Kick-off memo: solar pool surface skimmer

Owners of private pools want leaves, seeds and insects off the water before they sink. Netting them by hand is a daily chore, and hoses and mains leads get in swimmers' way. We will make a cordless floating robot that skims the surface by itself and runs on sunlight. Plan for 3,000 a year.

What it must do:
- Travel at 10 m/min or more, and collect floating debris down to 0.5 mm.
- Hold 2.5 litres or 0.5 kg of wet leaves. The owner empties it without tools, with a pull under 50 N.
- Work through a sunny day, then 3 hours more without sun, at 8 W.
- Notice walls and coping, and get out of corners unaided.

Limits:
- At most 520 x 520 x 180 mm over everything that sticks out, and 5 kg empty, so that one person can lift it out.
- Chlorinated water to 35 °C and air to 40 °C, in full sun all season. It must still charge in that heat.
- Electrics sealed to IP67, and no more than 30 V d.c. anywhere, as people swim beside it.
- It must stay afloat if it leaks.
- It must also charge from our stock 18 V adapter, which has a 5.5 x 2.1 mm barrel plug.

Cost: the shop price is about €450, so works cost may not pass €180, with tools written off over five years.

We are a plastics moulder with a small machine shop. No mould may have more than one side action. Assembly is by hand, by two people with ordinary hand tools and simple jigs.

## Design

Axes: x to the robot's left, y to the stern, z up from the floats' bottoms. Sizes are in mm.

## What the water and the sun demand

- **Drag.** At 0.2 m/s (12 m/min) about 0.024 m² of hull and tray lies under water: ½ × 1000 × 0.024 × 0.2² ≈ 0.5 N with a drag coefficient of 1.
- **Energy.** 8 W for 3 h is 24 Wh.
- **Tray.** With 0.5 kg of leaves it weighs about 0.77 kg. A 2 g jolt pulls with 15 N.

## Decisions

**1. Two floats under one deck.** The mouth must lie at the surface, with the catch amidships. A single hull would need a well through it and would push the film aside. Two floats, each 92 wide and 448 long, leave a tunnel 272 wide. They offer 0.080 m² of waterplane, so 4.5 kg draws 56 mm and the 5 kg limit draws 62. The tray's rear wall, at 66, then stands 10 or 4 above still water; heel, trim and waves have to be set against the 4, and the wall raised if they pass it.

**2. Two 9 W panels, in parallel.** One panel barely covers 8 W at noon and leaves nothing to store. Two give 18 W, of which the charger passes 12.4 V × 1 A = 12.4 W. In series their 72 cells would reach about 43 V, over the limit; in parallel they stay near 22 V. Two recesses of 200 and a 36 spine set the hull's width of 456. Three 18650 cells hold 11.1 V × 2.6 Ah = 29 Wh.

**3. A paddle wheel in the mouth.** A plain scoop loses its catch when the robot backs off a wall. A suction pump would have to move about 0.17 m/s × 0.27 m × 0.022 m = 1.0 l/s past leaves. The wheel is 66 across and 254 long. At 90 rpm its tips run at 0.31 m/s, faster than the hull, and sweep the film aft over the tray's lip.

**4. The same wheel at the stern.** A propeller would have to work within 56 mm of water, where it draws air and hair. A second wheel shares profile, hubs, shafts and housings with the first, which serves the cost aim.

**5. Two jets to turn.** A rudder does nothing at standstill against a wall. A split stern wheel has a lever of only 64 and needs another motor and a bearing in mid-tunnel. Instead, a small pump at the left bow and one at the right stern push in opposite directions, each 208 off the centreline. At its full 240 l/h, a jet through a 5 bore gives 0.067 kg/s × 3.4 m/s = 0.23 N, so the couple is up to 2 × 0.23 × 0.208 ≈ 0.10 N m. Their wet rotors need no shaft seals. The price is that it turns only to port.

**6. Dry motors, wet wheels.** Each 25 mm gear motor lies in a float.

| Wheel | Gear | Needed | Rated | Peak at 0.6 A |
|---|---|---|---|---|
| Collecting | 46:1 | 1.2 kg/s × 0.31 m/s × 0.033 m = 0.012 N m, plus seal drag | 0.10 | 0.32 |
| Stern | 21:1 | 0.5 N × 0.033 m = 0.017 N m, plus slip and seal drag | 0.05 | 0.15 |

The current limit holds a jammed blade to 0.32 / 0.033 = 10 N, which matters near fingers. The button is the only stop by hand, and the limit alone would keep hair or fingers caught until someone reaches it. So the controller takes 0.3 s at 0.6 A for a jam: it stops the other drives, turns the jammed wheel back for 0.5 s, and then keeps all drives off until the button is switched off and on again. The axles lie at z 60, just above the still water. A 6 mm stainless 316 shaft runs in a plastic bush, with a lip seal on the bush's dry side, and a slotted acetal disc takes up misalignment. Each wheel has 1.5 of end float, because plastic grows in the sun.

**7. A tray that leaves forward and down.** Drawn straight out, it would rake the wheel; it therefore slides 15° downward. Behind the wheel it holds 0.256 × 0.261 × 0.049 m = 3.3 litres below the waterline. Polyester cloth with 0.3 openings covers five windows in its rear wall, where floating fines gather. The same cloth is glued over the floor's 4 mm diamonds, which alone would let out fines that are drawn down. Diamonds and windows open 0.024 m² under water; with a third of the cloth open, the wheel's 1.2 l/s pass at 0.0012 / (0.024 / 3) = 0.15 m/s, half the speed of its tips. Two hooks on each side carry the tray, a sprung leaf on each rail keeps it home, and a wire steadies the lip.

**8. A seam well above the water.** Hull and deck meet at z 92. The hull's tongue presses a 2 x 6 sponge strip by 2.3 in the deck's groove. A flat, thin gasket would not follow the bridge's ends as they bend. Sixteen screws enter from below. The fourteen in wells and towers seal on O-rings, and the two at the bow's corners lie outside the gasket.

**9. Eyes at both bow corners.** Two infrared pods look level for the wall and two look up from the 40° control face for coping. The lower pair's rubber rims stand 14 proud and touch a wall first.

**10. The battery low in the right float.** Under the dark panels it would run hotter. Near the float's floor the pool cools it, and a closed wall up to z 30 keeps bilge water off.

## Making 3,000 a year

- **Hull, deck, hatch, tray, rails, lid:** moulded ASA, which stands sun better than ABS. Thermoforming has cheaper tools but cannot form the tongue, groove and towers. Walls are 2.5 on hull and deck, with draft.
- **Holes in the hull's sides and the control face:** drilled in jigs. They point several ways and would break the one-slide rule. The tray's only slide opens its windows.
- **Paddle wheels:** sawn from an extruded ASA profile. This saves a long mould with eight deep, thin blades, and serves the €180 aim.
- **Hubs and shafts:** turned 316; the shafts are then milled and ground.
- **Bearing housings:** moulded PP-GF30, with the seats of bush and seal cut in line afterwards.
- **Motor brackets and battery strap:** laser-cut and bent 316.
- **Coupling discs, sensor windows, liner clips:** moulded in acetal, PC and ASA.
- **Motor dogs:** turned 303. **Retaining wire:** CNC-bent 316. **Float foam:** sawn. **Main and sensor boards:** printed circuits on FR4.
- **Pod barrels and pump intakes:** moulded, with threads cut on the lathe.
- **Bumpers, boot, cap, sleeves:** pressed rubber. **Tape, small gaskets, filters:** die-cut.
- **Bought:** panels, pack, motors, pumps, seals, bushes, pins, switch, socket, vent, plugs, screws.

## Leads that fit nowhere harmful

All cables stay inside the sealed hull, and none passes a moving joint. Most run in combed lanes on the bridge to one board under a drip cover. Panels and charging socket share a plug type, as they feed the same input; pack, motors, pumps and pods each have their own. Loops of slack let the deck stand open while plugged in.

## Assembly and service

1. Screw the bearing housings to the tunnel walls. Press the hubs into the wheels, hold each wheel in place, push in shaft and pin from the floats, and tighten their set screws.
2. Lower each motor, with bracket, dog and disc, onto its shaft's tang.
3. Fit jets, lower pods and vent, then foam, battery and strap, fuse holder and board.
4. Fit the deck with upper pods, controls, panels and gasket.
5. Plug in the leads, fit the board's cover and close the hull.
6. Fit fuse and hatch and leak-test the hull, then fit rails, tray and wire.

The fuse is reached through the hatch. Battery, board and motors need the sixteen screws undone.

## Check against the brief

| Target | Verdict |
|---|---|
| 520 x 520 x 180 | Met: 471 x 462 x 158 over intakes and pods |
| 5 kg | To be tested; about 4.5 kg expected |
| 10 m/min | To be tested; 12 to 14 expected |
| Debris to 0.5 mm | To be tested; the cloth's 0.3 openings measure 0.42 from corner to corner, so rear wall and floor both hold 0.5 mm seeds. The floor's cloth clogs sooner than bare holes would, so the flow and the catch of such seeds have to be tested with the tray empty and full |
| 2.5 litres, 0.5 kg | Litres met: 3.3. Weight to be tested: a 2 g jolt pulls with 15 N, and the catches should hold 25 |
| Pull under 50 N, no tools | To be tested; about 25 N wet and 40 N dry expected, after the wire is unhooked by hand |
| Sunny day, then 3 h | To be tested; full sun gives 12.4 W against 8 W, and 29 Wh would last 29 / 8 = 3.6 h, but low sun, a part-charged pack, the charger's 12.4 V and the drives' cut-off at 10.2 V cut into that; if under 24 Wh is left, the pack must grow |
| Walls, coping, corners | To be tested |
| Charging in the heat | To be tested; the pack should reach about 42 °C, and charging stops at 45 |
| IP67 | To be tested |
| 30 V | Met: about 22 V |
| Afloat when flooded | To be tested; 4 × 0.41 litres of foam lift 1.6 kg, against roughly 1 kg of submerged weight |
| 18 V adapter | Met: 5.5 x 2.1 socket |
| One side action per mould | Met: the tray has one, for its windows; side holes are drilled |
| €180 | Not costed; parts, labour and tools over 15,000 robots have to be summed before release. Shared wheel parts, extruded blades and jig-drilled holes serve it |
| Chlorine at 35 °C, a season's sun | To be tested on ASA, cloth, glue, seals and steel |
| Assembly by two, by hand | Not shown; the hubs' press fits above all have to be tried with simple jigs |

Weak spots still open:
- The bridge's ends bend, so the gasket is squeezed less in the middle of bow and stern. Work out what squeeze is left, and stiffen the beams if it is too little.
- No eye looks out over the middle of the mouth, so a thin ladder rail there can be missed. A fifth pod is needed, and isn't in the model yet.
- The battery makes the hull float slightly down on the right. The heel has to be calculated, and ballast put on the left if the lip tilts too far.

- Twigs that jam a wheel will cause some needless stops. Each ends the skimming until someone comes, so the buyer must be asked whether that will do.

Before release, the jam limit and the back-off have to be tested with hair.

design.py (build123d, millimetres) builds the pieces and their assembly, and ends with product, the parts list, where each made piece names the folder of its shop programs. Its other words: bodies: what moves as one, the first standing still; joins: how the copies of a body hold; joints: a tree, each at 0 in the pose drawn; holds_by: the pair that keeps a setting, or hand, or load; lifted: off the floor for this move; stops: copies that meet at the end of a range; followers: pushed along until they touch; cables: drawn only; order: each copy with the way it comes from, and how far; show: about six seconds of the product at work; comes_out: pulls right out; bends: pressed aside as the other moves; in_place: wound, tied or threaded where it sits; limbs: a latch, tab or flap that bends as part of its piece; carries: the load of its use; yearly: how many are made in a year; spec: the ratings, loads, sizes and flows of such a product; drives: what moves each axis; tools: tool points with their payload. Part 1 of 3:

FILE: design.py
"""Solar pool skimmer: two floats under a solar deck, a collecting wheel, a stern wheel and two steering jets."""

import functools
import math

from build123d import *


# Hull. The bow points to -y; the right float is the left one turned about z.
HALF_W, HALF_L = 228, 224
RIM, SEAM_GAP = 92, 0.5
SKIRT = RIM + SEAM_GAP
WALL = 2.5
COVE, ROOT_COVE = WALL / 2, 1  # in the inside corners between walls, and at the roots of towers and beams
DRAFT, DECK_DRAFT = 1.5, 1
TUNNEL = 136  # half the tunnel's width, at the rim
FLOAT_X = (HALF_W + TUNNEL) / 2
CORNER_R, INNER_R, BILGE_R = 15, 22, 8
ROOF = RIM - WALL
BRIDGE_BOW, TAB_X = -218.5, 134  # the bridge starts behind the deck's skirt, with a tab at each corner
HOOD_GAP, HOOD_HALF, HOOD_TAPER = 3, 137.5, 10  # arches in the bridge over the wheels
WELL_X, WELL_PITCH, WELL_D = 189, 118, 19
TOWER_D, TOWER_TOP_D, TOWER_WALL = 12.5, 10, 2
FLOAT_WELLS = [(side * WELL_X, k * WELL_PITCH) for side in (1, -1) for k in (-1, 0, 1)]
BRIDGE_TOWERS = [(side * x, y) for side in (1, -1) for x, y in ((40, -140), (34, 0), (40, 140), (131, 211))]
CORNER_X, CORNER_Y = 139.5, -219.5
CORNER_SCREWS = [(side * CORNER_X, CORNER_Y) for side in (1, -1)]
CORNER_BOSS_R, CORNER_COLLAR_D, CORNER_SEAT_D = 3.9, 6, 6.8  # each corner screw clamps through a collar, from a seat in the cove
LIP_BREAK, LIP_BREAK_ANGLE = 8, 35  # the groove's inner lip is broken where the gasket wraps each corner boss, as it would make a lump
BEAM_Y, BEAM_TOP, BEAM_T, GUSSETS, GUSSET_L = 197, 120, 2, (-100, -35, 35, 100), 13  # they hold the bridge's ends up against the gasket
DECK_BOSS_D, DECK_BOSS_H = 9, 12
COLLAR_PLAY, TOWER_CLEAR = 0.4, 4.2  # round each boss, and ISO 273 coarse for its screw: the two mouldings differ by 0.3 over the pattern
GLAND_D, GLAND_DEPTH, SCREW_RING = 7.4, 1.15, (4, 1.5)  # O-ring 4 x 1.5 round each tower and housing screw, squeezed 23%
PILOT, CLEAR, BOSS_D = 2.8, 3.8, 7.5  # for 3.5 tapping screws
SMALL_PILOT, SMALL_CLEAR, SMALL_BOSS_D = 2.3, 3.2, 6  # for 2.9 tapping screws
ROOF_BOSS_H, FLOOR_BOSS_Z, RIB = 12, 16, 1.5
SEAM_LIP, GROOVE_W, INNER_LIP_Z = 1, 2, 94  # the deck's groove lies between two lips; the inner one clears the pods' nuts
TONGUE_T, TONGUE_H, TONGUE_LEAD = 1.2, 4.5, 0.6  # the hull's tongue stands in the groove all round, and the lips hold it sideways
GASKET_T, GASKET_SQUEEZE = 6, 2.3  # a sponge strip stands on edge in the groove, deep enough to follow the bridge's ends as they flex
GROOVE_TOP = RIM + TONGUE_H - GASKET_SQUEEZE + GASKET_T
WEB_T, WEB_TOP, WEB_COVE = 1, 84, 0.7  # a web ties each well to the float's outer wall
VENT_AT, VENT_HOLE = (60, -70), 12.2  # M12 x 1.5 membrane vent

# Deck shell
DECK_FALL, DECK_Z = 3.5, 141.1  # the deck's fall to the stern, and its height amidships
SLOPE, SLOPE_Z = 40, 110.5  # the control face, and its height over the bow
NOSE_R, SHOULDER_R, EDGE_R = 14, 11, 5
LEDGE, LEDGE_Z = 3.5, 106.5
RECESS_W, RECESS_L, RECESS_DEPTH = 200, 355, 3  # to the underside of panel and hatch gasket
TAPE_T, TAPE_W, TAPE_BAR = 1, 15, 36  # foam tape under each panel takes its 0.7 of creep at each end as shear
PANEL_X, PANEL_Y = 118, 16.2
FINGER_W, FINGER_L, FINGER_R, FINGER_EDGE_R = 26, 34, 8, 1
DRAIN_D, DRAIN_RING, DRAIN_SPIGOT, DRAIN_SOCKET, DRAIN_HOLE = 10, (14, 2), 14.2, 17.2, 14.5  # O-ring 14 x 2, squeezed 25% radially
DRAIN_FOOT, DRAIN_SHOULDER, DRAIN_TOP = 90, 94.7, 98  # the spigot under the finger well runs through the bridge
HATCH_W, HATCH_L, HATCH_T, HATCH_Y = 35.4, 118, 2, -78
HATCH_SCREWS = [(0, -52), (0, 52), *((side * 13, y) for side in (1, -1) for y in (-26, 0, 26))]
HATCH_SLOT, HATCH_PILOT, HATCH_COLLAR_D = (88, 15), 1.7, 4.4
HATCH_GASKET_T, HATCH_GASKET_W = 1.5, 3  # sponge, squeezed by a third when the collars seat
DECK_RIBS, DECK_RIB_H = {-60: HATCH_W, 55: 0, 165: 100}, 7  # each with the gap that it leaves under the spine

# Solar panels
BEAD, PANEL_T = 3, 2.2
PANEL_W, PANEL_L = RECESS_W - 2 * BEAD, RECESS_L - 2 * BEAD
STRINGS, STRING_PITCH, CELLS, CELL_PITCH, CELL_GAP, CELL_T, RIBBON_W = 4, 45, 9, 35.6, 0.8, 0.3, 1.4
RIBBON_L = 33.5  # then the ribbon dips under the next cell
JUNCTION_Y, JUNCTION_D, JUNCTION_H, JUNCTION_HOLE = -110, 14, 6, 15.5  # potted leads on the back; they locate the panel in the deck

# Control face: places across, and up the slope from the bow
CONTROL_ROW, SOCKET_ROW = 43, 26.5
UPPER_POD_X, BUTTON_X, LAMP_X = 196.5, -149, 162
LOWER_POD_X, LOWER_POD_Z = 199.5, 79.5
BUTTON_HOLE, SOCKET_HOLE, LAMP_HOLE, POD_HOLE = 12.2, 8.1, 3.1, 18.3  # 12 mm button, M8 socket, 3 mm LED and M18 barrel
BOOT_D, BOOT_H, BOOT_LIP, PIP_D, PIP_H = 18, 4.4, 0.7, 8, 6.2
BUTTON_TRAVEL, BUTTON_TABS = 1.5, 5
LABEL_D, LABEL_T = 19, 0.25
SOCKET_D, SOCKET_FLANGE, CAP_RING, CAP_D, CAP_T = 12.5, 1.6, 0.7, 10, 1.8
CAP_BORE, CAP_LOOP = 8, 0.8
SOCKET_MOUTH, CAP_BEAD = 5.6, 6.6  # the bead seals in the mouth, squeezed 15%

# Sensor pods
POD_FLANGE_D, POD_FLANGE_T, POD_BASE_D, POD_RIM_D, POD_BORE, POD_H, POD_FLOOR = 37, 3.5, 33, 29.5, 21.5, 14, 4
BARREL_D, BARREL_L, BARREL_SEAT = 18, 10, 3.5  # M18 x 1 sensor thread
BARREL_FLANGE_T, GATE_FLAT = 2, 9.7  # a flat on the flange keeps the gate's stub 1 from the bumper
POD_GRIP = BARREL_D - 0.5  # the bumper's bore seals on the barrel
NOSE_D, NOSE_Z, WINDOW_D, WINDOW_Z = 14.6, 9.3, 17.4, 11
WINDOW_SEAT = BARREL_SEAT + BARREL_FLANGE_T
EYE_PITCH, EYE_D = 6.6, 5.6
BAFFLE_T, BAFFLE_L, DISH_Z = 1.2, 12, WINDOW_Z - 0.6  # a black wall parts the two eyes, from the board to the window's face
SENSOR_BOARD_D, SENSOR_SEAT, BOARD_T, POTTING_L = 14.7, 1.5, 1.6, 7

# Paddle wheels and their drives
WHEEL_Y, WHEEL_Z, WHEEL_R, WHEEL_HALF = 182, 60, 33, 127
BLADES, BLADE_T, CORE_D = 8, 1.6, 14
CORE_BORE, CORE_SEAT, CORE_SEAT_L = 9.5, 10, 28  # the ends are reamed H7 for the hubs
GAP_ANGLE = 180 / BLADES  # from a blade to the middle of the next gap
ROOT_HOLES, ROOT_PITCH, ROOT_HOLE_D, ROOT_STAGGER = 9, 23, 3.2, 2.5
HUB_D, HUB_L, HUB_FLANGE_D, HUB_FLANGE_T, COLLAR_D, COLLAR_Z = 16.8, 11, 21.5, 2.5, 10, 8.1  # leaves the wheel 1.5 of end float
HUB_POCKET_D, HUB_POCKET_L, HUB_EDGE = 17, 11.3, 0.4
SPIGOT_D, SPIGOT_Z, HUB_BORE_Z, SET_SCREW_Z = CORE_SEAT + 0.1, -25, -11, -4.5
SHAFT_BORE, SHAFT_D = 6, 5.97  # 6 h9, for a 6 x 8 flanged bush and a 6 x 16 x 5 lip seal
SHAFT_L, IDLER_L, TANG_T, TANG_L = 38.7, 30, 3, 5  # both are pushed to the floor of the hub's bore; the pin stands 3 proud, to be drawn
WAIST_D, WAIST_L, WAIST_CONE, SHAFT_FLAT, FLAT_L = 5, 4.4, 1.8, 2, 4  # the set screw's flat lies in a waist, below the seal's lip
SHAFT_LEAD, SHAFT_EDGE = (0.6, 1.5), 0.4  # the lead-in spares the seal's lip
HOUSING_SPIGOT, HOUSING_WEB, HOUSING_L, HOUSING_D, HOUSING_BOSS_L = 12, 6, 13.3, 21, 16
EAR_X, EAR_RISE = 13.5, 3  # both ears lie above the axis, so that the housing fits one way up only
EARS = [(side * EAR_X, EAR_RISE) for side in (1, -1)]
BUSH_D, BUSH_L, SEAL_D, SEAL_W, HOUSING_RING = 8, 6, 16, 5, (12, 1.5)  # bores H7 and H8; the seal is pressed to its floor, short of the shaft's tang
DISC_X, DISC_D, DISC_L, DISC_SLOTS, DISC_HOLE, SLOT_PLAY = 151, 14, 9, (4.5, 3.5), 5.5, 0.3  # Oldham coupling: takes 0.7 of offset, and the end float
DOG_D, DOG_L, DOG_TANG_T, DOG_TANG_L, DOG_SCREW_Z, DOG_EDGE = 10.5, 5, 6.5, 3.3, 2, 0.3
MOTOR_X, MOTOR_D, MOTOR_CAN_L, MOTOR_SCREWS = 168, 25, 31, 17  # 25 mm gear motor
GEARBOX_L = {"stern": 19, "bow": 21}  # 21:1 and 46:1
MOTOR_SHAFT_D, MOTOR_SHAFT_FLAT, MOTOR_SHAFT_L, MOTOR_BOSS_D = 4, 3.5, 12, 7
BRACKET_T, BRACKET_W, BRACKET_FOOT, BRACKET_TOP_R, BRACKET_HOLES = 1.5, 48, 24, 14, (15, 18.5)

# Steering jets
JET_Y, JET_Z, JET_HOLE, INTAKE_HOLE = -190, 32, 9.5, 12.2
INTAKE_D, INTAKE_H, INTAKE_THREAD, INTAKE_L, INTAKE_BORE, MESH_D = 16, 5, 12, 11, 7, 12  # its M12 x 1 thread fits the pump's inlet
MESH_RISE = 2.5  # the strainer's dome, over the intake's head
MESH_SEAT, MESH_T, MESH_PLAY = 2, 0.4, 0.1  # its rim is bonded in with epoxy
PUMP_BOSS, VOLUTE_D, VOLUTE_W, CAN_D, CAN_L, OUTLET_D, OUTLET_L = 9, 30, 14, 28, 28, 7, 32.5
PUMP_RING = (14, 1.5)
VOLUTE_Z = -PUMP_BOSS - VOLUTE_W / 2
PUMP_L = PUMP_BOSS + VOLUTE_W + CAN_L

# Tray
TRAY_WALL, TRAY_FLOOR, MOUTH_TOP, MOUTH_Y = 2, 5, 34, -206
TRAY_TOP, TRAY_RISE = 66, 18  # the sides rise under the hubs, and stand with the rear wall 15 above the water
TRAY_HALF, TRAY_WIDE, LIP_HALF = 131, 136.3, 147  # at the height of the rim
TRAY_SHOULDER, TRAY_REAR, LIP_Y, LIP_Z, RAMP, HEEL_R = -127, 114, -225, 32.5, 48, 10
GRIP_W, GRIP_L, GRIP_Y, GRIP_TOP = 99, 14, -208.5, 27
GRIP_FLAT, GRIP_SLOPE = 3.5, 40  # its hump falls away under the wheel, and leaves twigs a throat of 9
SIEVE_Y, SIEVE_PITCH, SIEVE_COLUMNS, SIEVE_ROWS, SIEVE_HOLE = -44, 11, 21, 25, 4
TRAY_COVE = TRAY_WALL / 2  # in the inside corners
TRAY_EDGE_R = TRAY_COVE + TRAY_WALL
WINDOWS, WINDOW_PITCH, WINDOW_SIZE, WINDOW_MID = 5, 48, (42, 44), 38  # in the rear wall, across the waterline
FILTER_SIZE, FILTER_T = (248, 53), 0.3
FLOOR_FILTER_SIZE = (248, 280)  # reaches 5 past the first and last holes, and stops 2 short of the clips
CLIP_X, CLIP_Y, CLIP_L, CLIP_W, CLIP_T, CLIP_RISE, CLIP_BRIDGE = 62, -190.5, 48, 9, 2, 4, 27
CLIP_TAB_W, CLIP_TAB_L, CLIP_POINT, RIVET_PITCH, RIVET_HOLE = 14, 12.4, 4, 37, 3.1
WIRE_D, WIRE_HOOK, WIRE_HALF, WIRE_BOW_R, WIRE_TOP = 1.2, 8, 82, 110, 97.5
WIRE_FREE = 3  # the wire is hard drawn; its legs are formed this many degrees straighter than they sit, and keep some bow when it is off
WIRE_CATCH, WIRE_SEAT = 1.5, 1  # the apex rises behind the deck's rim, and presses on it from below
TRAY_FALL, TRAY_TRAVEL = 15, 270  # it is drawn forward and down, away from the wheel; after 25 it is off its hooks and free to drop
FRONT_PIN_Y, CATCH_PIN_Y, REAR_PIN_Y, PIN_D, PIN_TIP = -88, -15, 105, 5, 136.2  # three pins on each side of the rim
RAIL_X, RAIL_T, RAIL_BAR, RAIL_FOOT, RAIL_SCREW_X = 135.8, 3.5, 5, (20, 12), 126.5
HOOK_LEDGE, HOOK_L, HOOK_JAW, HOOK_POST, HOOK_PLAY = 11, 21, 5.5, 9, 0.4
HOOK_RAMP, HOOK_FLARE = 20, 35  # the mouth takes a pin 9 low or 7 high; on a table the tray lies 5 low
CATCH_L, CATCH_T, CATCH_W, CATCH_Z, CATCH_POST = 34, 2.7, 26, 69.7, 14  # a leaf of 5 N/mm on a hollow post; the pin lifts it by 3
CATCH_PLAY = 0.2  # lets the catch drop behind the pin before the tray meets its stop
CATCH_FACE, CATCH_FACE_L, CATCH_LEAD, CATCH_R = 54, 4, 20, 0.7  # the two hold 25 N wet and 40 dry; a full tray jolted at 2 g pulls 15
HANGER_T = 2.5  # the rails' feet

# Inside the hull
BOX_Y, BOX_W, BOX_L, BOX_Z, BOX_WALL, LID_H = 65, 124, 88, 101, 2, 17
LID_DRAFT, LID_NOTCH_W = 4, 7.8  # core and cavity shut on each other in the notches, at the wall's draft
BOX_SCREWS = [(side * 52, end * (BOX_L / 2 + 3.5)) for side in (1, -1) for end in (-1, 1)]
BOARD_W, BOARD_L, BOARD_HOLE = 96, 80, 3.2
BOARD_SCREWS = [(side * 27, end * 35) for side in (1, -1) for end in (-1, 1)]
PLUG_PITCH, PLUG_MOUTH_X, PLUG_PROUD = 11, 47.7, 1.9
# JST side-entry series: pin pitch, end pin to side, pins to mouth, the housing's depth and height, the plug's length and thickness
SERIES = {"XH": (2.5, 2.45, 9.2, 7, 6.1, 7.5, 4.1), "XA": (2.5, 2.5, 9.2, 9.7, 7.1, 8.9, 4.7), "EH": (2.5, 2.5, 6.7, 6, 4.2, 6.5, 3), "PH": (2, 1.95, 6.25, 6, 4.8, 6.85, 3.4)}
# Each kind of lead has its own series or pin count, so that none fits where it would do harm
SOURCE_PLUG, PACK_PLUG, MOTOR_PLUG, PUMP_PLUG, CONTROL_PLUG, POD_PLUG = ("XH", 2), ("XH", 3), ("XA", 2), ("EH", 2), ("PH", 2), ("PH", 3)
PLUGS = {1: {"left panel": SOURCE_PLUG, "charging socket": SOURCE_PLUG, "lamp": CONTROL_PLUG, "upper left pod": POD_PLUG, "lower left pod": POD_PLUG, "bow pump": PUMP_PLUG, "stern motor": MOTOR_PLUG},
         -1: {"battery": PACK_PLUG, "right panel": SOURCE_PLUG, "button": CONTROL_PLUG, "upper right pod": POD_PLUG, "lower right pod": POD_PLUG, "bow motor": MOTOR_PLUG, "stern pump": PUMP_PLUG}}
LEAD_D, CORE_WIRE_D, LEAD_R, LEAD_Z = 2.5, 1.3, 8, BOX_Z + BOARD_T + 3
LANES, COMBS, PANEL_LANE, COMB_TOOTH = (108, 113, 118, 123, 128), (-45, -100), 98, (2.8, 5)  # cable lanes along the bridge; the combs pinch the leads
LOOP_X, LOOP_Y, LOOP_PITCH = 56, (-108, -150), 4  # slack that lets the deck stand on its bow edge while plugged in
BAY_Y = WELL_PITCH / 2
BATTERY_L, BATTERY_CELL, BATTERY_Y, BATTERY_Z = 69, 18.5, 146, 6  # three 18650 cells, on edge low in the right float, where the pool cools them
BATTERY_H = 3 * BATTERY_CELL
CRADLE_TOP, CRADLE_WALL, CRADLE_PLAY, RUNNER_PITCH = 30, 1.8, 0.7, 48  # the cradle's wall is closed all round, and keeps bilge water off the pack
STRAP_T, STRAP_W, STRAP_SCREW, STRAP_X, STRAP_PLAY = 1, 16, 20, -166, 0.5  # it straddles the cradle, inboard of the screw well
PAD_T, PAD_GAP = 3, 2  # a sponge pad under the strap presses the pack down
FOAM_W, FOAM_L, FOAM_H = 70, 92, 64
FUSE_Z, FUSE_H, FUSE_EAR = 101, 28, 12


def sin(angle):
    return math.sin(math.radians(angle))


def cos(angle):
    return math.cos(math.radians(angle))


def tan(angle):
    return math.tan(math.radians(angle))


def deck_z(y, depth=0):
    """Height of the deck, or of a plane that lies depth under it."""
    return DECK_Z - y * tan(DECK_FALL) - depth / cos(DECK_FALL)


def lean(z):
    """How far the draft has drawn a float's walls in at this height."""
    return (RIM - z) * tan(DRAFT)


def tower_top(y):
    recess = RECESS_DEPTH + TAPE_T if y < PANEL_Y + RECESS_L / 2 else 0
    return round(deck_z(y, recess + WALL) - DECK_BOSS_H)


def frame(origin, z_dir, x_dir=(1, 0, 0)):
    return Plane(origin, x_dir=x_dir, z_dir=z_dir).location


def on_slope(x, row):
    return frame((x, -HALF_L + row * cos(SLOPE), SLOPE_Z + row * sin(SLOPE)), (0, -sin(SLOPE), cos(SLOPE)))


def on_bow(x, z):
    return frame((x, -HALF_L + lean(z), z), (0, -cos(DRAFT), -sin(DRAFT)))


def on_axle(x, side, turn=0):
    """On the stern wheel's axis, with z toward that side's float."""
    return frame((side * x, WHEEL_Y, WHEEL_Z), (side, 0, 0), (0, cos(turn), sin(turn)))


def plug_y(row):
    return (row - 3) * PLUG_PITCH


def pin_x(series):
    """All mouths stand in line at the board's edge."""
    return PLUG_MOUTH_X - SERIES[series][2]


def half_section(*points):
    """A closed outline of (radius, height) points, to revolve about z."""
    with BuildSketch(Plane.XZ) as section:
        with BuildLine():
            Polyline(*points, close=True)
        make_face()
    return section.sketch


def post(d, height, draft=1, mode=Mode.ADD):
    """A round boss that stands on the current places, d across at its top."""
    return Cone(d / 2 + height * tan(draft), d / 2, height, align=UP, mode=mode)


def bore(d, depth, align=None):
    return Cylinder(d / 2, depth, align=align or DOWN, mode=Mode.SUBTRACT)


UP, DOWN, BOTH_WAYS = ((Align.CENTER, Align.CENTER, z) for z in (Align.MIN, Align.MAX, Align.CENTER))
FLIP, TURNS = Rot(180, 0, 0), [Rot(0, 0, 0), Rot(0, 0, 180)]
DECK = frame((0, 0, DECK_Z), (0, sin(DECK_FALL), cos(DECK_FALL)))
PANELS = [DECK * Pos(side * PANEL_X, PANEL_Y, -RECESS_DEPTH) for side in (1, -1)]
HATCH = DECK * Pos(0, HATCH_Y, -HATCH_T)
PODS = [*(on_bow(side * LOWER_POD_X, LOWER_POD_Z) for side in (1, -1)), *(on_slope(side * UPPER_POD_X, CONTROL_ROW) for side in (1, -1))]
BUTTON, LAMP, SOCKET = on_slope(BUTTON_X, CONTROL_ROW), on_slope(LAMP_X, CONTROL_ROW), on_slope(LAMP_X, SOCKET_ROW)
HOUSINGS = [turn * frame((TUNNEL + lean(WHEEL_Z), y, WHEEL_Z), (1, 0, 0), (0, 1, 0)) for y in (WHEEL_Y, -WHEEL_Y) for turn in TURNS]  # two driven, two idle
HOUSING_SCREWS = [place * Pos(x, y, -0.05 - y * tan(DRAFT)) * FLIP for place in HOUSINGS for x, y in EARS]
HOUSING_GLANDS = [place * Pos(0, 0, WALL + GLAND_DEPTH / 2) * Rot(-DRAFT, 0, 0) for place in HOUSINGS]
INTAKES = [turn * frame((HALF_W - lean(JET_Z), JET_Y, JET_Z), (cos(DRAFT), 0, -sin(DRAFT)), (0, -1, 0)) for turn in TURNS]
PUMPS = [place * Pos(0, 0, -WALL) for place in INTAKES]
VOLUTE = (PUMPS[0] * Pos(0, 0, VOLUTE_Z)).position
JETS = [turn * on_bow(VOLUTE.X, VOLUTE.Z) for turn in TURNS]
BRACKETS = [turn * Pos(MOTOR_X - BRACKET_T, WHEEL_Y, FLOOR_BOSS_Z) for turn in TURNS]
BRACKET_BOSSES = [place * Pos(BRACKET_HOLES[0], side * BRACKET_HOLES[1]) for place in BRACKETS for side in (1, -1)]
BATTERY = Pos(-FLOAT_X, BATTERY_Y, BATTERY_Z)
STRAP = Pos(STRAP_X, BATTERY_Y, FLOOR_BOSS_Z)
STRAP_BOSSES = [STRAP * Pos(0, side * STRAP_SCREW) for side in (1, -1)]
HANGERS = [(side * RAIL_SCREW_X, y) for side in (1, -1) for y in (FRONT_PIN_Y, REAR_PIN_Y)]
BOX = Pos(0, BOX_Y, BOX_Z)
FUSE = Pos(0, HATCH_Y, FUSE_Z)
SMALL_BOSSES = [*(BOX * Pos(x, y) for x, y in BOARD_SCREWS + BOX_SCREWS), *(FUSE * Pos(side * FUSE_EAR, 0) for side in (1, -1))]

# Holes that are drilled in a jig after moulding: where the drill enters (z points out), and its size
HULL_HOLES = [*((place, POD_HOLE) for place in PODS[:2]), *((place, INTAKE_HOLE) for place in INTAKES), *((place, JET_HOLE) for place in JETS),
              *((place * FLIP, HOUSING_SPIGOT + 0.2) for place in HOUSINGS), *((place, CLEAR) for place in HOUSING_SCREWS)]
DECK_HOLES = [*((place, POD_HOLE) for place in PODS[2:]), (BUTTON, BUTTON_HOLE), (SOCKET, SOCKET_HOLE), (LAMP, LAMP_HOLE)]
HATCH_HOLES, HATCH_HOLE_DEPTH = [DECK * Pos(x, HATCH_Y + y, -RECESS_DEPTH) for x, y in HATCH_SCREWS], 7.5


# Hull


def float_body(inset, top):
    """The left float up to top, less inset all round."""
    gap = inset + lean(top)
    with BuildPart() as body:
        with BuildSketch(Plane((FLOAT_X, 0, top), x_dir=(1, 0, 0), z_dir=(0, 0, -1))) as plan:
            Rectangle(HALF_W - TUNNEL - 2 * gap, 2 * (HALF_L - gap))
            fillet(plan.vertices().group_by(Axis.X)[0], INNER_R - gap)
            fillet(plan.vertices().group_by(Axis.X)[-1], CORNER_R - gap)
        extrude(amount=top - inset, taper=DRAFT)
        fillet(body.edges().group_by(Axis.Z)[0], BILGE_R - inset)
    return body.part


def hood(grow, base):
    """The arch over a wheel, above base."""
    r, half = WHEEL_R + HOOD_GAP + grow, HOOD_HALF + grow
    with BuildPart() as arch:
        with BuildSketch() as section:
            Trapezoid(2 * half, r, 90 - HOOD_TAPER, align=(Align.CENTER, Align.MIN))
            fillet(section.vertices().group_by(Axis.Y)[-1], COVE + grow)
        revolve(axis=Axis.X)
        split(bisect_by=Plane.XY.offset(base - WHEEL_Z))
    return [Pos(0, end * WHEEL_Y, WHEEL_Z) * arch.part for end in (-1, 1)]


def towers(grow):
    """The hollows of the screw wells and towers, which rise from below to the deck's bosses, grown all round."""
    shapes = []
    for places, base, d in ((FLOAT_WELLS, 0, WELL_D), (BRIDGE_TOWERS, ROOF, TOWER_D)):
        for x, y in places:
            top = tower_top(y) if grow == TOWER_WALL else tower_top(y) - GLAND_DEPTH - WALL + grow
            cone = Solid.make_cone(d / 2 + grow, TOWER_TOP_D / 2 + grow, top - base, Plane((x, y, base)))
            shapes.append(cone if grow else cone.fillet(ROOT_COVE, [cone.edges().sort_by(Axis.Z)[-1]]))
    return shapes


def tower_collar():
    """Leads the deck's boss onto a tower."""
    r = DECK_BOSS_D / 2 + COLLAR_PLAY
    with BuildPart() as collar:
        revolve(half_section((r, 0), (r + 1.8, 0), (r + 1.7, 2.5), (r + 0.6, 2.5), (r + 0.05, 1.7)), Axis.Z)
    return collar.part


def gussets():
    """They run from the stern's beam out toward the bridge's edge."""
    with BuildPart() as ribs:
        with BuildSketch(Plane.XY.offset(RIM)):
            with Locations(*[(x, BEAM_Y) for x in GUSSETS]):
                Rectangle(RIB + 0.2, GUSSET_L, align=(Align.CENTER, Align.MIN))
        extrude(amount=BEAM_TOP - RIM, taper=0.5)
        with BuildSketch(Plane.YZ):
            Polygon((BEAM_Y + BEAM_T, BEAM_TOP), (BEAM_Y + GUSSET_L, RIM + 2), (BEAM_Y + GUSSET_L, BEAM_TOP), align=None)
        extrude(amount=TUNNEL, both=True, mode=Mode.SUBTRACT)
    return ribs.part


def seal_line(inset):
    """The hull's outline less inset; at the mouth it follows the floats' corners, and passes behind the corner screws."""
    corner, screw = Vector(TUNNEL + INNER_R, INNER_R - HALF_L), Vector(CORNER_X, CORNER_Y)
    meet = corner + (screw - corner).normalized() * (INNER_R - inset)
    r, side, end = (meet - screw).length, HALF_W - inset, HALF_L - inset
    with BuildSketch() as line:
        with BuildLine():
            Line((0, CORNER_Y + r), (CORNER_X, CORNER_Y + r))
            RadiusArc((CORNER_X, CORNER_Y + r), meet, r)
            RadiusArc(meet, (corner.X, -end), inset - INNER_R)
            FilletPolyline((corner.X, -end), (side, -end), (side, end), (0, end), radius=CORNER_R - inset)
            mirror(about=Plane.YZ)
        make_face()
    return line.sketch


def seal_room(inset, base, top, draft):
    """All that lies within the seal line; with a positive draft it narrows upward from base."""
    if draft > 0:
        return extrude(Pos(0, 0, base) * seal_line(inset), top - base, dir=(0, 0, 1), taper=draft, mode=Mode.PRIVATE)
    return extrude(Plane((0, 0, top), x_dir=(-1, 0, 0), z_dir=(0, 0, -1)) * seal_line(inset + (top - base) * tan(draft)), top - base, dir=(0, 0, -1), taper=-draft, mode=Mode.PRIVATE)


def seal_band(outer, inner, base, top, draft):
    """A ring along the seal line; with a positive draft it thins upward."""
    with BuildPart() as band:
        add(seal_room(outer, base, top, draft))
        add(seal_room(inner, base, top, -draft), mode=Mode.SUBTRACT)
    return band.part


def tongue():
    """Its tip is pointed, to find the groove."""
    shoulder, drawn = RIM + TONGUE_H - TONGUE_LEAD, (TONGUE_H - TONGUE_LEAD) * tan(0.6)
    with BuildPart() as ring:
        add(seal_band(WALL - TONGUE_T, WALL, RIM, shoulder, 0.6))
        add(seal_band(WALL - TONGUE_T + drawn, WALL - drawn, shoulder, RIM + TONGUE_H, 20))
    return ring.part


def well_webs():
    """The left float's three webs."""
    with BuildPart() as webs:
        with BuildSketch(Plane.XY.offset(WALL / 2)):
            with Locations((WELL_X, 0)), GridLocations(0, WELL_PITCH, 1, 3):
                Rectangle(HALF_W - WELL_X, WEB_T + 2 * WEB_TOP * tan(0.5), align=(Align.MIN, Align.CENTER))
        extrude(amount=WEB_TOP - WALL / 2, taper=0.5)
        add(float_body(WALL / 2, RIM), mode=Mode.INTERSECT)
    return webs.part


def battery_cradle():
    """A closed wall round the pack, and two runners under it; the float's floor lies on z = 0."""
    length, width, height = BATTERY_L + 2 * CRADLE_PLAY, BATTERY_CELL + 2 * CRADLE_PLAY, CRADLE_TOP - WALL
    drawn = 2 * height * tan(0.5)
    with BuildPart() as cradle:
        with BuildSketch():
            RectangleRounded(length + 2 * CRADLE_WALL, width + 2 * CRADLE_WALL, ROOT_COVE + CRADLE_WALL)
        extrude(amount=height, taper=0.5)
        with BuildSketch(Plane((0, 0, height), x_dir=(1, 0, 0), z_dir=(0, 0, -1))):
            RectangleRounded(length + drawn, width + drawn, ROOT_COVE + drawn / 2)
        extrude(amount=height, taper=0.5, mode=Mode.SUBTRACT)
        with BuildSketch():
            with GridLocations(RUNNER_PITCH, 0, 2, 1):
                Rectangle(RIB, width + CRADLE_WALL)
        extrude(amount=BATTERY_Z - WALL, taper=0.5)
    return cradle.part


@functools.cache
def hull_moulding():
    with BuildPart() as hull:
        add([turn * float_body(0, RIM) for turn in TURNS])
        with BuildSketch(Plane.XY.offset(ROOF)):
            Rectangle(2 * FLOAT_X, 2 * HALF_L - 1)
            with Locations((0, BRIDGE_BOW)):
                Rectangle(2 * TAB_X, HALF_L, align=(Align.CENTER, Align.MAX), mode=Mode.SUBTRACT)
        extrude(amount=WALL)
        fillet(hull.edges(Select.NEW).group_by(Axis.Z)[0], COVE)
        add([turn * float_body(WALL, RIM + 1) for turn in TURNS], mode=Mode.SUBTRACT)
        add(hood(WALL, ROOF))
        fillet(hull.edges(Select.NEW), COVE)
        with BuildSketch(Plane.XY.offset(RIM)):
            with GridLocations(0, 2 * BEAM_Y, 1, 2):
                Rectangle(2 * TUNNEL - 2, BEAM_T)
        extrude(amount=BEAM_TOP - RIM, taper=0.5)
        fillet(hull.edges(Select.NEW), ROOT_COVE)
        add(towers(TOWER_WALL))
        fillet([e for e in hull.edges(Select.NEW) if e.center().Z > ROOF + 1 or 1 < e.center().Z < WALL + 1], ROOT_COVE)
        add([turn * well_webs() for turn in TURNS])
        fillet([e for e in hull.edges(Select.NEW) if e.center().Z < WEB_TOP - 1], WEB_COVE)
        add(tongue())
        add([turn * gussets() for turn in TURNS])
        with Locations(*[(x, y, tower_top(y)) for x, y in FLOAT_WELLS + BRIDGE_TOWERS]):
            add(tower_collar())
        with Locations(*[(x, y, RIM) for x, y in CORNER_SCREWS]):
            Cylinder(CORNER_COLLAR_D / 2, SEAM_GAP, align=UP)

        # on the floats' floors: bosses for the motor brackets and the battery's strap, and a rest for each pump
        with Locations(*[Pos(place.position.X, place.position.Y, WALL) for place in BRACKET_BOSSES + STRAP_BOSSES]):
            post(BOSS_D, FLOOR_BOSS_Z - WALL)
        with BuildSketch(Plane.XY.offset(WALL - 1)):
            with Locations(*[turn * Pos(FLOAT_X, JET_Y) for turn in TURNS]):
                Rectangle(RIB + 0.3, 24)
        extrude(amount=JET_Z - CAN_D / 2 - WALL + 1.8, taper=0.5)
        add(Pos(-FLOAT_X, BATTERY_Y, WALL) * battery_cradle())

        # on the bridge: the board's box, bosses, stiffening ribs, cable combs and the drain's socket
        with BuildSketch(Plane.XY.offset(RIM)):
            with Locations((0, BOX_Y)):
                RectangleRounded(BOX_W, BOX_L, 5)
        extrude(amount=BOX_Z - RIM, taper=1)
        with BuildSketch(Plane((0, BOX_Y, BOX_Z), x_dir=(1, 0, 0), z_dir=(0, 0, -1))):
            RectangleRounded(BOX_W - 2 * RIB - 0.3, BOX_L - 2 * RIB - 0.3, 3.5)
        extrude(amount=BOX_Z - RIM, taper=1, mode=Mode.SUBTRACT)
        with Locations(*[Pos(place.position.X, place.position.Y, RIM) for place in SMALL_BOSSES]):
            post(SMALL_BOSS_D + 1.5, BOX_Z - RIM)
        with Locations(*[(x, y, RIM) for x, y in HANGERS]):
            post(BOSS_D, ROOF_BOSS_H)
        with BuildSketch(Plane.XY.offset(RIM)):
            with Locations(*[(0, y) for y in (-140, *COMBS, 140)]):
                Rectangle(2 * TUNNEL - 6, RIB)
        extrude(amount=6, taper=0.5)
        with BuildSketch(Plane.XY.offset(RIM)):
            with Locations(*[(side * (LANES[0] - 2.5 + 5 * k), y) for side in (1, -1) for y in COMBS for k in range(len(LANES) + 1)]):
                Rectangle(*COMB_TOOTH)
            with GridLocations(2 * PANEL_LANE, 0, 2, 1):
                with Locations((0, BOX_Y - BOX_L / 2 - 3)), GridLocations(5, 0, 2, 1):
                    Rectangle(*COMB_TOOTH)
                with Locations((0, BOX_Y + plug_y(6))), GridLocations(0, 5, 1, 2):
                    Rectangle(*COMB_TOOTH, rotation=90)
        extrude(amount=LEAD_Z + 3 - RIM, taper=0.5)
        r, mouth = DRAIN_SOCKET / 2, DRAIN_TOP - SEAM_GAP
        revolve(half_section((r - 0.02, RIM), (r + 2, RIM), (r + 1.9, mouth), (r + 0.7, mouth), (r + 0.02, mouth - 1.8)), Axis.Z)

        add(hood(0, ROOF - 1), mode=Mode.SUBTRACT)
        add(towers(0), mode=Mode.SUBTRACT)
        with Locations(*[(x, y, tower_top(y)) for x, y in FLOAT_WELLS + BRIDGE_TOWERS]):
            bore(GLAND_D, GLAND_DEPTH)
            bore(TOWER_CLEAR, 2 * WALL)
        with Locations(*[(x, y, ROOF) for x, y in BRIDGE_TOWERS if y > BEAM_Y]):
            bore(TOWER_D, COVE)
        with Locations(*[(x, y, ROOF) for x, y in CORNER_SCREWS]):
            bore(CORNER_SEAT_D, COVE)
            bore(TOWER_CLEAR, WALL + SEAM_GAP, UP)
        with Locations((*VENT_AT, RIM)):
            bore(VENT_HOLE, WALL)
        with Locations(*BRACKET_BOSSES, *STRAP_BOSSES):
            bore(PILOT, FLOOR_BOSS_Z - WALL)
        with Locations(*SMALL_BOSSES):
            bore(SMALL_PILOT, BOX_Z - RIM)
        with Locations(*[(x, y, ROOF) for x, y in HANGERS]):
            bore(PILOT, ROOF_BOSS_H, UP)
    return hull.part


def make_hull():
    with BuildPart() as hull:
        add(hull_moulding())
        add([place * Solid.make_cylinder(d / 2, WALL + 2, Plane.XY.offset(-WALL - 1)) for place, d in HULL_HOLES], mode=Mode.SUBTRACT)
        with Locations((0, 0, RIM)):
            bore(DRAIN_HOLE, WALL)
    return hull.part


def make_hull_gasket():
    with BuildPart() as gasket:
        with BuildSketch():
            add(seal_line(SEAM_LIP))
            add(seal_line(SEAM_LIP + GROOVE_W), mode=Mode.SUBTRACT)
        extrude(amount=GASKET_T)
    return gasket.part


# Deck shell


def wedge(inset, base):
    """The deck's upper body: bow, control face and falling deck, less inset all round."""
    end, face = HALF_L - inset, SLOPE_Z - inset / cos(SLOPE)
    nose_z = (face + (inset - SKIRT * tan(DECK_DRAFT)) * tan(SLOPE)) / (1 - tan(DECK_DRAFT) * tan(SLOPE))
    brow_y = (deck_z(0, inset) - face - HALF_L * tan(SLOPE)) / (tan(SLOPE) + tan(DECK_FALL))
    wall_y = lambda z: end - (z - SKIRT) * tan(DECK_DRAFT)
    side_x = lambda z: HALF_W - LEDGE - inset - (z - LEDGE_Z) * tan(DECK_DRAFT)
    stern_z = deck_z(wall_y(deck_z(end, inset)), inset)
    with BuildPart() as body:
        with BuildSketch(Plane.YZ) as profile:
            Polygon((-wall_y(base), base), (wall_y(base), base), (wall_y(stern_z), stern_z), (brow_y, deck_z(brow_y, inset)), (-wall_y(nose_z), nose_z), align=None)
            fillet(profile.vertices().sort_by_distance((-end, nose_z, 0))[0], NOSE_R - inset)
        extrude(amount=HALF_W, both=True)
        with BuildSketch(Plane.XZ):
            Polygon((-side_x(base), base), (side_x(base), base), (side_x(2 * RIM), 2 * RIM), (-side_x(2 * RIM), 2 * RIM), align=None)
        extrude(amount=HALF_L + 1, both=True, mode=Mode.INTERSECT)
        deck = lambda: max(body.faces(), key=lambda f: f.area * f.normal_at().Z)
        fillet([e for e in body.edges() if abs(e.center().X) > FLOAT_X and e.center().Z > base + 1 and e not in deck().edges()], SHOULDER_R - inset)
        fillet(deck().edges(), EDGE_R - inset)
    return body.part


def skirt(inset, base):
    """The band round the deck's rim, which ends in the ledge."""
    gap = inset + (base - SKIRT) * tan(DECK_DRAFT)
    with BuildPart() as band:
        with BuildSketch(Plane.XY.offset(base)):
            RectangleRounded(2 * (HALF_W - gap), 2 * (HALF_L - gap), CORNER_R - gap)
        extrude(amount=LEDGE_Z - inset - base, taper=DECK_DRAFT)
        fillet(band.edges().group_by(Axis.Z)[-1], EDGE_R - inset)
    return band.part


@functools.cache
def deck_solid(inset):
    """All that the deck shell encloses, less inset; the inner ones run out through the rim."""
    base, margin = SKIRT - bool(inset), inset + tan(10)
    with BuildPart() as body:
        add(wedge(inset, base))
        add(skirt(inset, base))
        with BuildSketch(Plane(DECK * Pos(0, 0, 1) * FLIP)):
            with Locations(*[(side * (PANEL_X + 2 * inset), -PANEL_Y) for side in (1, -1)]):
                Rectangle(RECESS_W + 2 * margin + 4 * inset, RECESS_L + 2 * margin)
        extrude(amount=1 + RECESS_DEPTH + TAPE_T + inset, taper=10, mode=Mode.SUBTRACT)
        with BuildSketch(Plane(DECK * Pos(0, 0, 1) * FLIP)):
            with Locations((0, -HATCH_Y)):
                Rectangle(2 * PANEL_X, HATCH_L + 1.2 + 2 * margin)
        extrude(amount=1 + RECESS_DEPTH + inset, taper=10, mode=Mode.SUBTRACT)
        with BuildSketch(Plane((0, 0, DECK_Z + 2), x_dir=(1, 0, 0), z_dir=(0, 0, -1))):
            RectangleRounded(FINGER_W + 2 * inset, FINGER_L + 2 * inset, FINGER_R + inset)
        extrude(amount=DECK_Z + 2 - (DRAIN_TOP + WALL - inset), taper=DRAFT, mode=Mode.SUBTRACT)
        if not inset:
            fillet([e for e in body.edges(Select.LAST) if e.bounding_box().min.Z > DECK_Z - 2 and abs(e.center().Y) < FINGER_L / 2 and abs(e.center().X) < FINGER_W / 2], FINGER_EDGE_R)
    return body.part


def lip_breaks():
    with BuildPart() as breaks:
        with BuildSketch(Plane.XY.offset(RIM)):
            with Locations(*[Pos(x, y) * Rot(0, 0, -math.copysign(LIP_BREAK_ANGLE, x)) for x, y in CORNER_SCREWS]):
                Rectangle(LIP_BREAK, 3 * LIP_BREAK)
        extrude(amount=DECK_Z - RIM, taper=0.6)
        add(seal_room(SEAM_LIP + GROOVE_W - 0.25, RIM, DECK_Z, 0.6), mode=Mode.INTERSECT)
    return breaks.part


def deck_inside():
    """Bosses and ribs under the deck, and the band that holds the groove."""
    with BuildPart() as inside:
        add(seal_band(0, 2 * SEAM_LIP + GROOVE_W, SKIRT, DECK_Z, -0.5))
        add(seal_room(SEAM_LIP + GROOVE_W / 2, RIM, INNER_LIP_Z, 1), mode=Mode.SUBTRACT)
        add(lip_breaks(), mode=Mode.SUBTRACT)
        with Locations(*[(x, y, tower_top(y)) for x, y in FLOAT_WELLS + BRIDGE_TOWERS]):
            post(DECK_BOSS_D + 0.35, 20, draft=-0.5)
        with Locations(*[(x, y, SKIRT) for x, y in CORNER_SCREWS]):
            post(2 * (CORNER_BOSS_R + 40 * tan(0.6)), 40, draft=-0.6)
        with Locations(*[place * Pos(0, 0, -HATCH_HOLE_DEPTH - 2) for place in HATCH_HOLES]):
            post(4.7, HATCH_HOLE_DEPTH + 1, draft=-1)
        for y, gap in DECK_RIBS.items():
            with BuildSketch(Plane((0, y, deck_z(y)), x_dir=(1, 0, 0), z_dir=(0, 0, -1))):
                Rectangle(2 * HALF_W, RIB + 0.1)
                if gap:
                    Rectangle(gap, 2 * RIB, mode=Mode.SUBTRACT)
            extrude(amount=RECESS_DEPTH + TAPE_T + WALL + DECK_RIB_H, taper=0.5)
        add(deck_solid(WALL / 2), mode=Mode.INTERSECT)
    return inside.part


def corner_pilots():
    """They core the bosses out, right up to the nose's wall."""
    with BuildPart() as pilots:
        with Locations(*[(x, y, SKIRT) for x, y in CORNER_SCREWS]):
            post(PILOT - 0.5, 25, draft=0.65)
        add(deck_solid(WALL - 0.5), mode=Mode.INTERSECT)
    return pilots.part


@functools.cache
def deck_moulding():
    with BuildPart() as shell:
        add(deck_solid(0))
        add(deck_solid(WALL), mode=Mode.SUBTRACT)
        add(deck_inside())
        over_mouth = shell.edges(Select.NEW).filter_by(Axis.X).filter_by(lambda e: e.length > TUNNEL and e.center().Y < -BEAM_Y and e.center().Z > LEDGE_Z)
        fillet(over_mouth, ROOT_COVE)
        with Locations(*[(x, y, tower_top(y)) for x, y in FLOAT_WELLS + BRIDGE_TOWERS]):
            bore(PILOT, DECK_BOSS_H - 0.5, UP)
        add(seal_band(SEAM_LIP, SEAM_LIP + GROOVE_W, SKIRT, GROOVE_TOP, 0.6), mode=Mode.SUBTRACT)
        r, shoulder = DRAIN_SPIGOT / 2, DRAIN_SOCKET / 2 - 0.2
        revolve(half_section((DRAIN_D / 2 + 0.1, DRAIN_FOOT), (r - 0.6, DRAIN_FOOT), (r - 0.02, DRAIN_FOOT + 1.5), (r + 0.02, DRAIN_SHOULDER), (shoulder, DRAIN_SHOULDER),
                             (shoulder + 0.05, DRAIN_TOP), (DRAIN_D / 2, DRAIN_TOP)), Axis.Z)
        add(corner_pilots(), mode=Mode.SUBTRACT)
        with Locations(*[(place * Pos(0, JUNCTION_Y)).position for place in PANELS]):
            bore(JUNCTION_HOLE, 4 * WALL, BOTH_WAYS)
        with BuildSketch(Plane(HATCH.position)):
            SlotOverall(*HATCH_SLOT, rotation=90)
        extrude(amount=8, both=True, mode=Mode.SUBTRACT)
    return shell.part


def make_deck_shell():
    with BuildPart() as shell:
        add(deck_moulding())
        add([place * Solid.make_cylinder(d / 2, WALL + 2, Plane.XY.offset(-WALL - 1)) for place, d in DECK_HOLES], mode=Mode.SUBTRACT)
        with Locations(*HATCH_HOLES):
            bore(HATCH_PILOT, HATCH_HOLE_DEPTH)
        with Locations((0, 0, DRAIN_TOP)):
            bore(DRAIN_D, WALL, UP)
    return shell.part


def make_hatch():
    with BuildPart() as hatch:
        with BuildSketch():
            RectangleRounded(HATCH_W, HATCH_L, 1)
        extrude(amount=HATCH_T)
        chamfer(hatch.faces().sort_by(Axis.Z)[-1].edges(), 0.3)
        with Locations(*HATCH_SCREWS):
            Cylinder(HATCH_COLLAR_D / 2, RECESS_DEPTH - HATCH_T, align=DOWN)
            bore(2.4, 3 * HATCH_T, BOTH_WAYS)
    return hatch.part


def make_hatch_gasket():
    """A ring of closed-cell sponge inside the screws, self-adhesive on the hatch's side."""
    with BuildPart() as gasket:
        with BuildSketch():
            SlotOverall(*[size + 2 * HATCH_GASKET_W for size in HATCH_SLOT], rotation=90)
            SlotOverall(*HATCH_SLOT, rotation=90, mode=Mode.SUBTRACT)
        extrude(amount=HATCH_GASKET_T)
    return gasket.part


# Solar panels


def make_panel_laminate():
    with BuildPart() as panel:
        Box(PANEL_W, PANEL_L, PANEL_T, align=UP)
        with Locations((0, JUNCTION_Y)):
            Cylinder(JUNCTION_D / 2, JUNCTION_H, align=DOWN)
    return panel.part


def make_panel_cells():
    with BuildPart() as cells:
        with BuildSketch(Plane.XY.offset(PANEL_T)):
            with GridLocations(STRING_PITCH, CELL_PITCH, STRINGS, CELLS):
                Rectangle(STRING_PITCH - 2 * CELL_GAP, CELL_PITCH - CELL_GAP)
        extrude(amount=CELL_T)
    return cells.part


def make_panel_ribbons():
    with BuildPart() as ribbons:
        with BuildSketch(Plane.XY.offset(PANEL_T + CELL_T)):
            with GridLocations(STRING_PITCH, CELL_PITCH, STRINGS, CELLS):
                Rectangle(RIBBON_W, RIBBON_L)
        extrude(amount=0.2)
    return ribbons.part


def make_panel_tape():
    """Holds and seals the panel: a frame that also backs the sealant, and a bar that seals round the junction's hole."""
    width, length = (size - 2 * (RECESS_DEPTH + TAPE_T) * tan(10) - 0.4 for size in (RECESS_W, RECESS_L))
    with BuildPart() as tape:
        with BuildSketch():
            RectangleRounded(width, length, 1)
            RectangleRounded(width - 2 * TAPE_W, length - 2 * TAPE_W, 3, mode=Mode.SUBTRACT)
            with Locations((0, JUNCTION_Y)):
                Rectangle(width, TAPE_BAR)
                Circle(JUNCTION_HOLE / 2 + 1, mode=Mode.SUBTRACT)
        extrude(amount=TAPE_T)
    return tape.part

def make_panel_sealant():
    with BuildPart() as bead:
        with BuildSketch(Plane((0, 0, RECESS_DEPTH), x_dir=(1, 0, 0), z_dir=(0, 0, -1))):
            Rectangle(RECESS_W, RECESS_L)
        extrude(amount=RECESS_DEPTH, taper=10)
        Box(PANEL_W, PANEL_L, RECESS_DEPTH, align=UP, mode=Mode.SUBTRACT)
        chamfer(bead.faces().sort_by(Axis.Z)[-1].inner_wires()[0].edges(), RECESS_DEPTH - PANEL_T)
    return bead.part


# Sensor pods: z points out of the hull, whose face lies at 0


def make_pod_bumper():
    with BuildPart() as bumper:
        revolve(half_section((POD_GRIP / 2, 0), (POD_FLANGE_D / 2, 0), (POD_FLANGE_D / 2, POD_FLANGE_T), (POD_BASE_D / 2, POD_FLANGE_T), (POD_RIM_D / 2, POD_H),
                             (POD_BORE / 2, POD_H), (POD_BORE / 2, POD_FLOOR), (POD_GRIP / 2, POD_FLOOR)), Axis.Z)
        rims = bumper.edges().filter_by(GeomType.CIRCLE)
        fillet([*rims.group_by(Axis.Z)[-1], rims.group_by(Axis.Z)[1].sort_by(SortBy.RADIUS)[-1]], 0.8)
    return bumper.part


def make_sensor_barrel():
    """Its flange squeezes the bumper onto the hull; the baffle sits on the board, and stands through the window."""
    flange, seat, floor = POD_BORE / 2 - 0.3, SENSOR_BOARD_D / 2 + 0.05, NOSE_Z - 1.5
    with BuildPart() as barrel:
        revolve(half_section((seat + 0.15, -BARREL_L), (BARREL_D / 2 - 0.5, -BARREL_L), (BARREL_D / 2, 0.5 - BARREL_L), (BARREL_D / 2, BARREL_SEAT), (flange, BARREL_SEAT),
                             (flange, WINDOW_SEAT), (NOSE_D / 2 + 0.05, WINDOW_SEAT), (NOSE_D / 2, NOSE_Z), (0, NOSE_Z), (0, floor), (5.9, floor), (6, SENSOR_SEAT), (seat, SENSOR_SEAT)), Axis.Z)
        split(bisect_by=Plane.XZ.offset(-GATE_FLAT))
        with BuildSketch(Plane((0, 0, floor), x_dir=(1, 0, 0), z_dir=(0, 0, -1))):
            Rectangle(BAFFLE_T, BAFFLE_L + 1)
        extrude(amount=floor - SENSOR_SEAT, taper=0.5)
        with BuildSketch(Plane.XY.offset(NOSE_Z)):
            Rectangle(BAFFLE_T - 0.1, BAFFLE_L - 0.1)
        extrude(amount=DISH_Z - NOSE_Z, taper=1)
        with Locations((0, 0, NOSE_Z)), GridLocations(EYE_PITCH, 0, 2, 1):
            bore(4, NOSE_Z - floor)
    return barrel.part


def make_sensor_window():
    """A cap of infrared-passing polycarbonate, with a lens for each element; it is bonded all over the nose, and round the baffle."""
    inside = NOSE_D / 2 + 0.1
    with BuildPart() as window:
        revolve(half_section((inside + 0.05, WINDOW_SEAT), (WINDOW_D / 2, WINDOW_SEAT), (WINDOW_D / 2 - 0.1, WINDOW_Z), (inside, WINDOW_Z), (inside - 0.4, DISH_Z),
                             (0, DISH_Z), (0, NOSE_Z), (inside, NOSE_Z)), Axis.Z)
        with BuildPart(mode=Mode.PRIVATE) as lens:
            Sphere(0.6 * EYE_D)
            split(bisect_by=Plane.XY.offset(0.33 * EYE_D))
        with Locations((0, 0, DISH_Z - 0.33 * EYE_D)), GridLocations(EYE_PITCH, 0, 2, 1):
            add(lens.part)
        Box(BAFFLE_T, BAFFLE_L, 2 * WINDOW_Z, align=UP, mode=Mode.SUBTRACT)
    return window.part


def make_sensor_board():
    with BuildPart() as board:
        Cylinder(SENSOR_BOARD_D / 2, BOARD_T, align=UP)
    return board.part


def make_pod_potting():
    """Shuts the barrel's mouth, and takes the lead's pull off the board."""
    r = SENSOR_BOARD_D / 2 + 0.2
    with BuildPart() as potting:
        revolve(half_section((LEAD_D / 2, 0), (r, 0), (r - 0.15 * POTTING_L / (BARREL_L + SENSOR_SEAT), POTTING_L), (LEAD_D / 2, POTTING_L)), Axis.Z)
    return potting.part


def panel_nut(thread, flats, thick):
    with BuildPart() as nut:
        with BuildSketch():
            RegularPolygon(flats / 2, 6, major_radius=False)
            Circle(thread / 2, mode=Mode.SUBTRACT)
        extrude(amount=thick)
    return nut.part


# Button, lamp and charging socket


def make_button_boot():
    """Its lip is clamped under the switch's bezel."""
    with BuildPart() as boot:
        revolve(half_section((6, 0), (BOOT_D / 2, 0), (BOOT_D / 2, BOOT_H), (PIP_D / 2, BOOT_H), (PIP_D / 2, PIP_H), (0, PIP_H), (0, BOOT_LIP + 1.8), (2.5, BOOT_LIP + 1.8),
                             (3, BOOT_H - 0.8), (7, BOOT_H - 0.8), (7, BOOT_LIP + 0.1), (6, BOOT_LIP + 0.1)), Axis.Z)
        rims = boot.edges().filter_by(GeomType.CIRCLE).group_by(Axis.Z)
        fillet([rims[-1][0], rims[-2].sort_by(SortBy.RADIUS)[-1]], 1.3)
    return boot.part


def make_switch_body():
    """12 mm latching panel push button."""
    with BuildPart() as body:
        revolve(half_section((0, -18), (5, -18), (5, -12), (6, -12), (6, 0), (7, 0), (7, 0.7), (6.2, 1.5), (4.6, 1.5), (4.6, -2.6), (0, -2.6)), Axis.Z)
        with Locations((0, 0, -18)), GridLocations(BUTTON_TABS, 0, 2, 1):
            Box(0.5, 2.2, 5, align=DOWN)
    return body.part


def make_switch_plunger():
    with BuildPart() as plunger:
        with Locations((0, 0, -1)):
            Cylinder(4.5, 2.8, align=UP)
        fillet(plunger.edges().sort_by(Axis.Z)[-1], 0.25)
    return plunger.part


def make_lamp():
    """3 mm LED, its flange on z = 0."""
    with BuildPart() as lamp:
        Cylinder(1.9, 1, align=UP)
        Cylinder(1.5, 5.15, align=UP)
        fillet(lamp.edges().sort_by(Axis.Z)[-1], 1.4)
        with GridLocations(2.5, 0, 2, 1):
            Box(0.5, 0.5, 4, align=DOWN)
    return lamp.part


def make_lamp_label():
    with BuildPart() as label:
        Cylinder(LABEL_D / 2, LABEL_T, align=UP)
        bore(3.2, LABEL_T, UP)
    return label.part


def make_charging_socket():
    """5.5 x 2.1 barrel socket with an M8 x 0.75 bush."""
    with BuildPart() as socket:
        revolve(half_section((0, -13), (3.25, -13), (3.25, -9), (4, -9), (4, 0), (SOCKET_D / 2, 0), (SOCKET_D / 2, SOCKET_FLANGE - 0.4), (SOCKET_D / 2 - 0.4, SOCKET_FLANGE),
                             (SOCKET_MOUTH / 2, SOCKET_FLANGE), (SOCKET_MOUTH / 2, -8), (1, -8), (1, -1.5), (0, -1.5)), Axis.Z)
        with Locations((0, 0, -13)), GridLocations(3, 0, 2, 1):
            Box(0.4, 2, 4, align=DOWN)
    return socket.part


def make_socket_cap():
    """A plug on a looped tether, whose ring seals under the socket's flange."""
    head, loop = CAP_RING + SOCKET_FLANGE, CAP_LOOP
    with BuildPart() as cap:
        with BuildSketch(Plane.YZ):
            with Locations((-5, (head + CAP_T) / 2)):
                SlotOverall(14, head + CAP_T)
                SlotOverall(14 - 2 * loop, head + CAP_T - 2 * loop, mode=Mode.SUBTRACT)
            with Locations((-4.5, 0)):
                Rectangle(20, 20, align=(Align.MIN, Align.CENTER), mode=Mode.SUBTRACT)
        extrude(amount=1.75, both=True)
        revolve(half_section((CAP_BORE / 2, 0), (SOCKET_D / 2, 0), (SOCKET_D / 2, loop), (CAP_BORE / 2, loop)), Axis.Z)
        revolve(half_section((0, head - 2.8), (2.5, head - 2.8), (CAP_BEAD / 2, head - 1.8), (CAP_BEAD / 2, head - 1.3), (SOCKET_MOUTH / 2, head - 0.6), (SOCKET_MOUTH / 2, head),
                             (CAP_D / 2, head), (CAP_D / 2, head + CAP_T), (0, head + CAP_T + 0.5)), Axis.Z)
        with BuildSketch(Plane.XY.offset(head + 0.4)):
            with Locations((0, CAP_D / 2 + 1)):
                RectangleRounded(5, 6, 1)
        extrude(amount=CAP_T - 0.4)
    return cap.part


# Paddle wheels: z runs along the axle, out toward the float


def wheel_section():
    with BuildSketch() as section:
        Circle(CORE_D / 2)
        with PolarLocations(WHEEL_R / 2, BLADES, start_angle=GAP_ANGLE):
            SlotOverall(WHEEL_R, BLADE_T)
        Circle(CORE_BORE / 2, mode=Mode.SUBTRACT)
    return section.sketch


def root_holes():
    """Holes across the core that let the air out from between the blades."""
    return [Rot(0, 0, 2 * GAP_ANGLE * k) * Pos(0, 0, (n - ROOT_HOLES // 2) * ROOT_PITCH + ROOT_STAGGER * (-1) ** k) * Rot(0, 90, 0) for k in range(BLADES // 2) for n in range(ROOT_HOLES)]


def make_paddle_wheel():
    floor = WHEEL_HALF - HUB_POCKET_L
    seat = WHEEL_HALF - CORE_SEAT_L
    pocket = half_section((0, seat - CORE_SEAT / 2 / tan(59)), (CORE_SEAT / 2, seat), (CORE_SEAT / 2, floor - (HUB_POCKET_D - CORE_SEAT) / 2 / tan(59)),
                          (HUB_POCKET_D / 2, floor), (HUB_POCKET_D / 2, WHEEL_HALF), (0, WHEEL_HALF))
    with BuildPart() as wheel:
        extrude(wheel_section(), WHEEL_HALF, both=True)
        revolve(pocket, Axis.Z, mode=Mode.SUBTRACT)
        revolve(FLIP * pocket, Axis.Z, mode=Mode.SUBTRACT)
        with Locations(*root_holes()):
            bore(ROOT_HOLE_D, 3 * CORE_D, BOTH_WAYS)
    return wheel.part


HUB_CONE_Z = -HUB_L - (HUB_D - SPIGOT_D) / 2 / tan(59)
SHAFT_SEAT = HUB_BORE_Z - (SHAFT_BORE / 2 - SHAFT_D / 2 + SHAFT_LEAD[0]) / tan(70)  # where the shaft's end stops on the drill's cone
WAIST_Z = SET_SCREW_Z - SHAFT_SEAT


def make_wheel_hub():
    """Its knurled spigot is pressed into the wheel's core; the collar runs against the bush's flange."""
    r, edge = SHAFT_BORE / 2, HUB_EDGE
    with BuildPart() as hub:
        revolve(half_section((0, SPIGOT_Z), (SPIGOT_D / 2 - 0.5, SPIGOT_Z), (SPIGOT_D / 2, SPIGOT_Z + 1), (SPIGOT_D / 2, HUB_CONE_Z), (HUB_D / 2, -HUB_L), (HUB_D / 2, 0),
                             (HUB_FLANGE_D / 2, 0), (HUB_FLANGE_D / 2, HUB_FLANGE_T - edge), (HUB_FLANGE_D / 2 - edge, HUB_FLANGE_T), (COLLAR_D / 2, HUB_FLANGE_T),
                             (COLLAR_D / 2, COLLAR_Z - edge), (COLLAR_D / 2 - edge, COLLAR_Z), (r + edge, COLLAR_Z), (r, COLLAR_Z - edge), (r, HUB_BORE_Z), (0, HUB_BORE_Z - r / tan(70))), Axis.Z)
        with Locations(Location((0, 0, SET_SCREW_Z), (0, 90, 0))):
            bore(3, HUB_D, UP)  # M3
    return hub.part
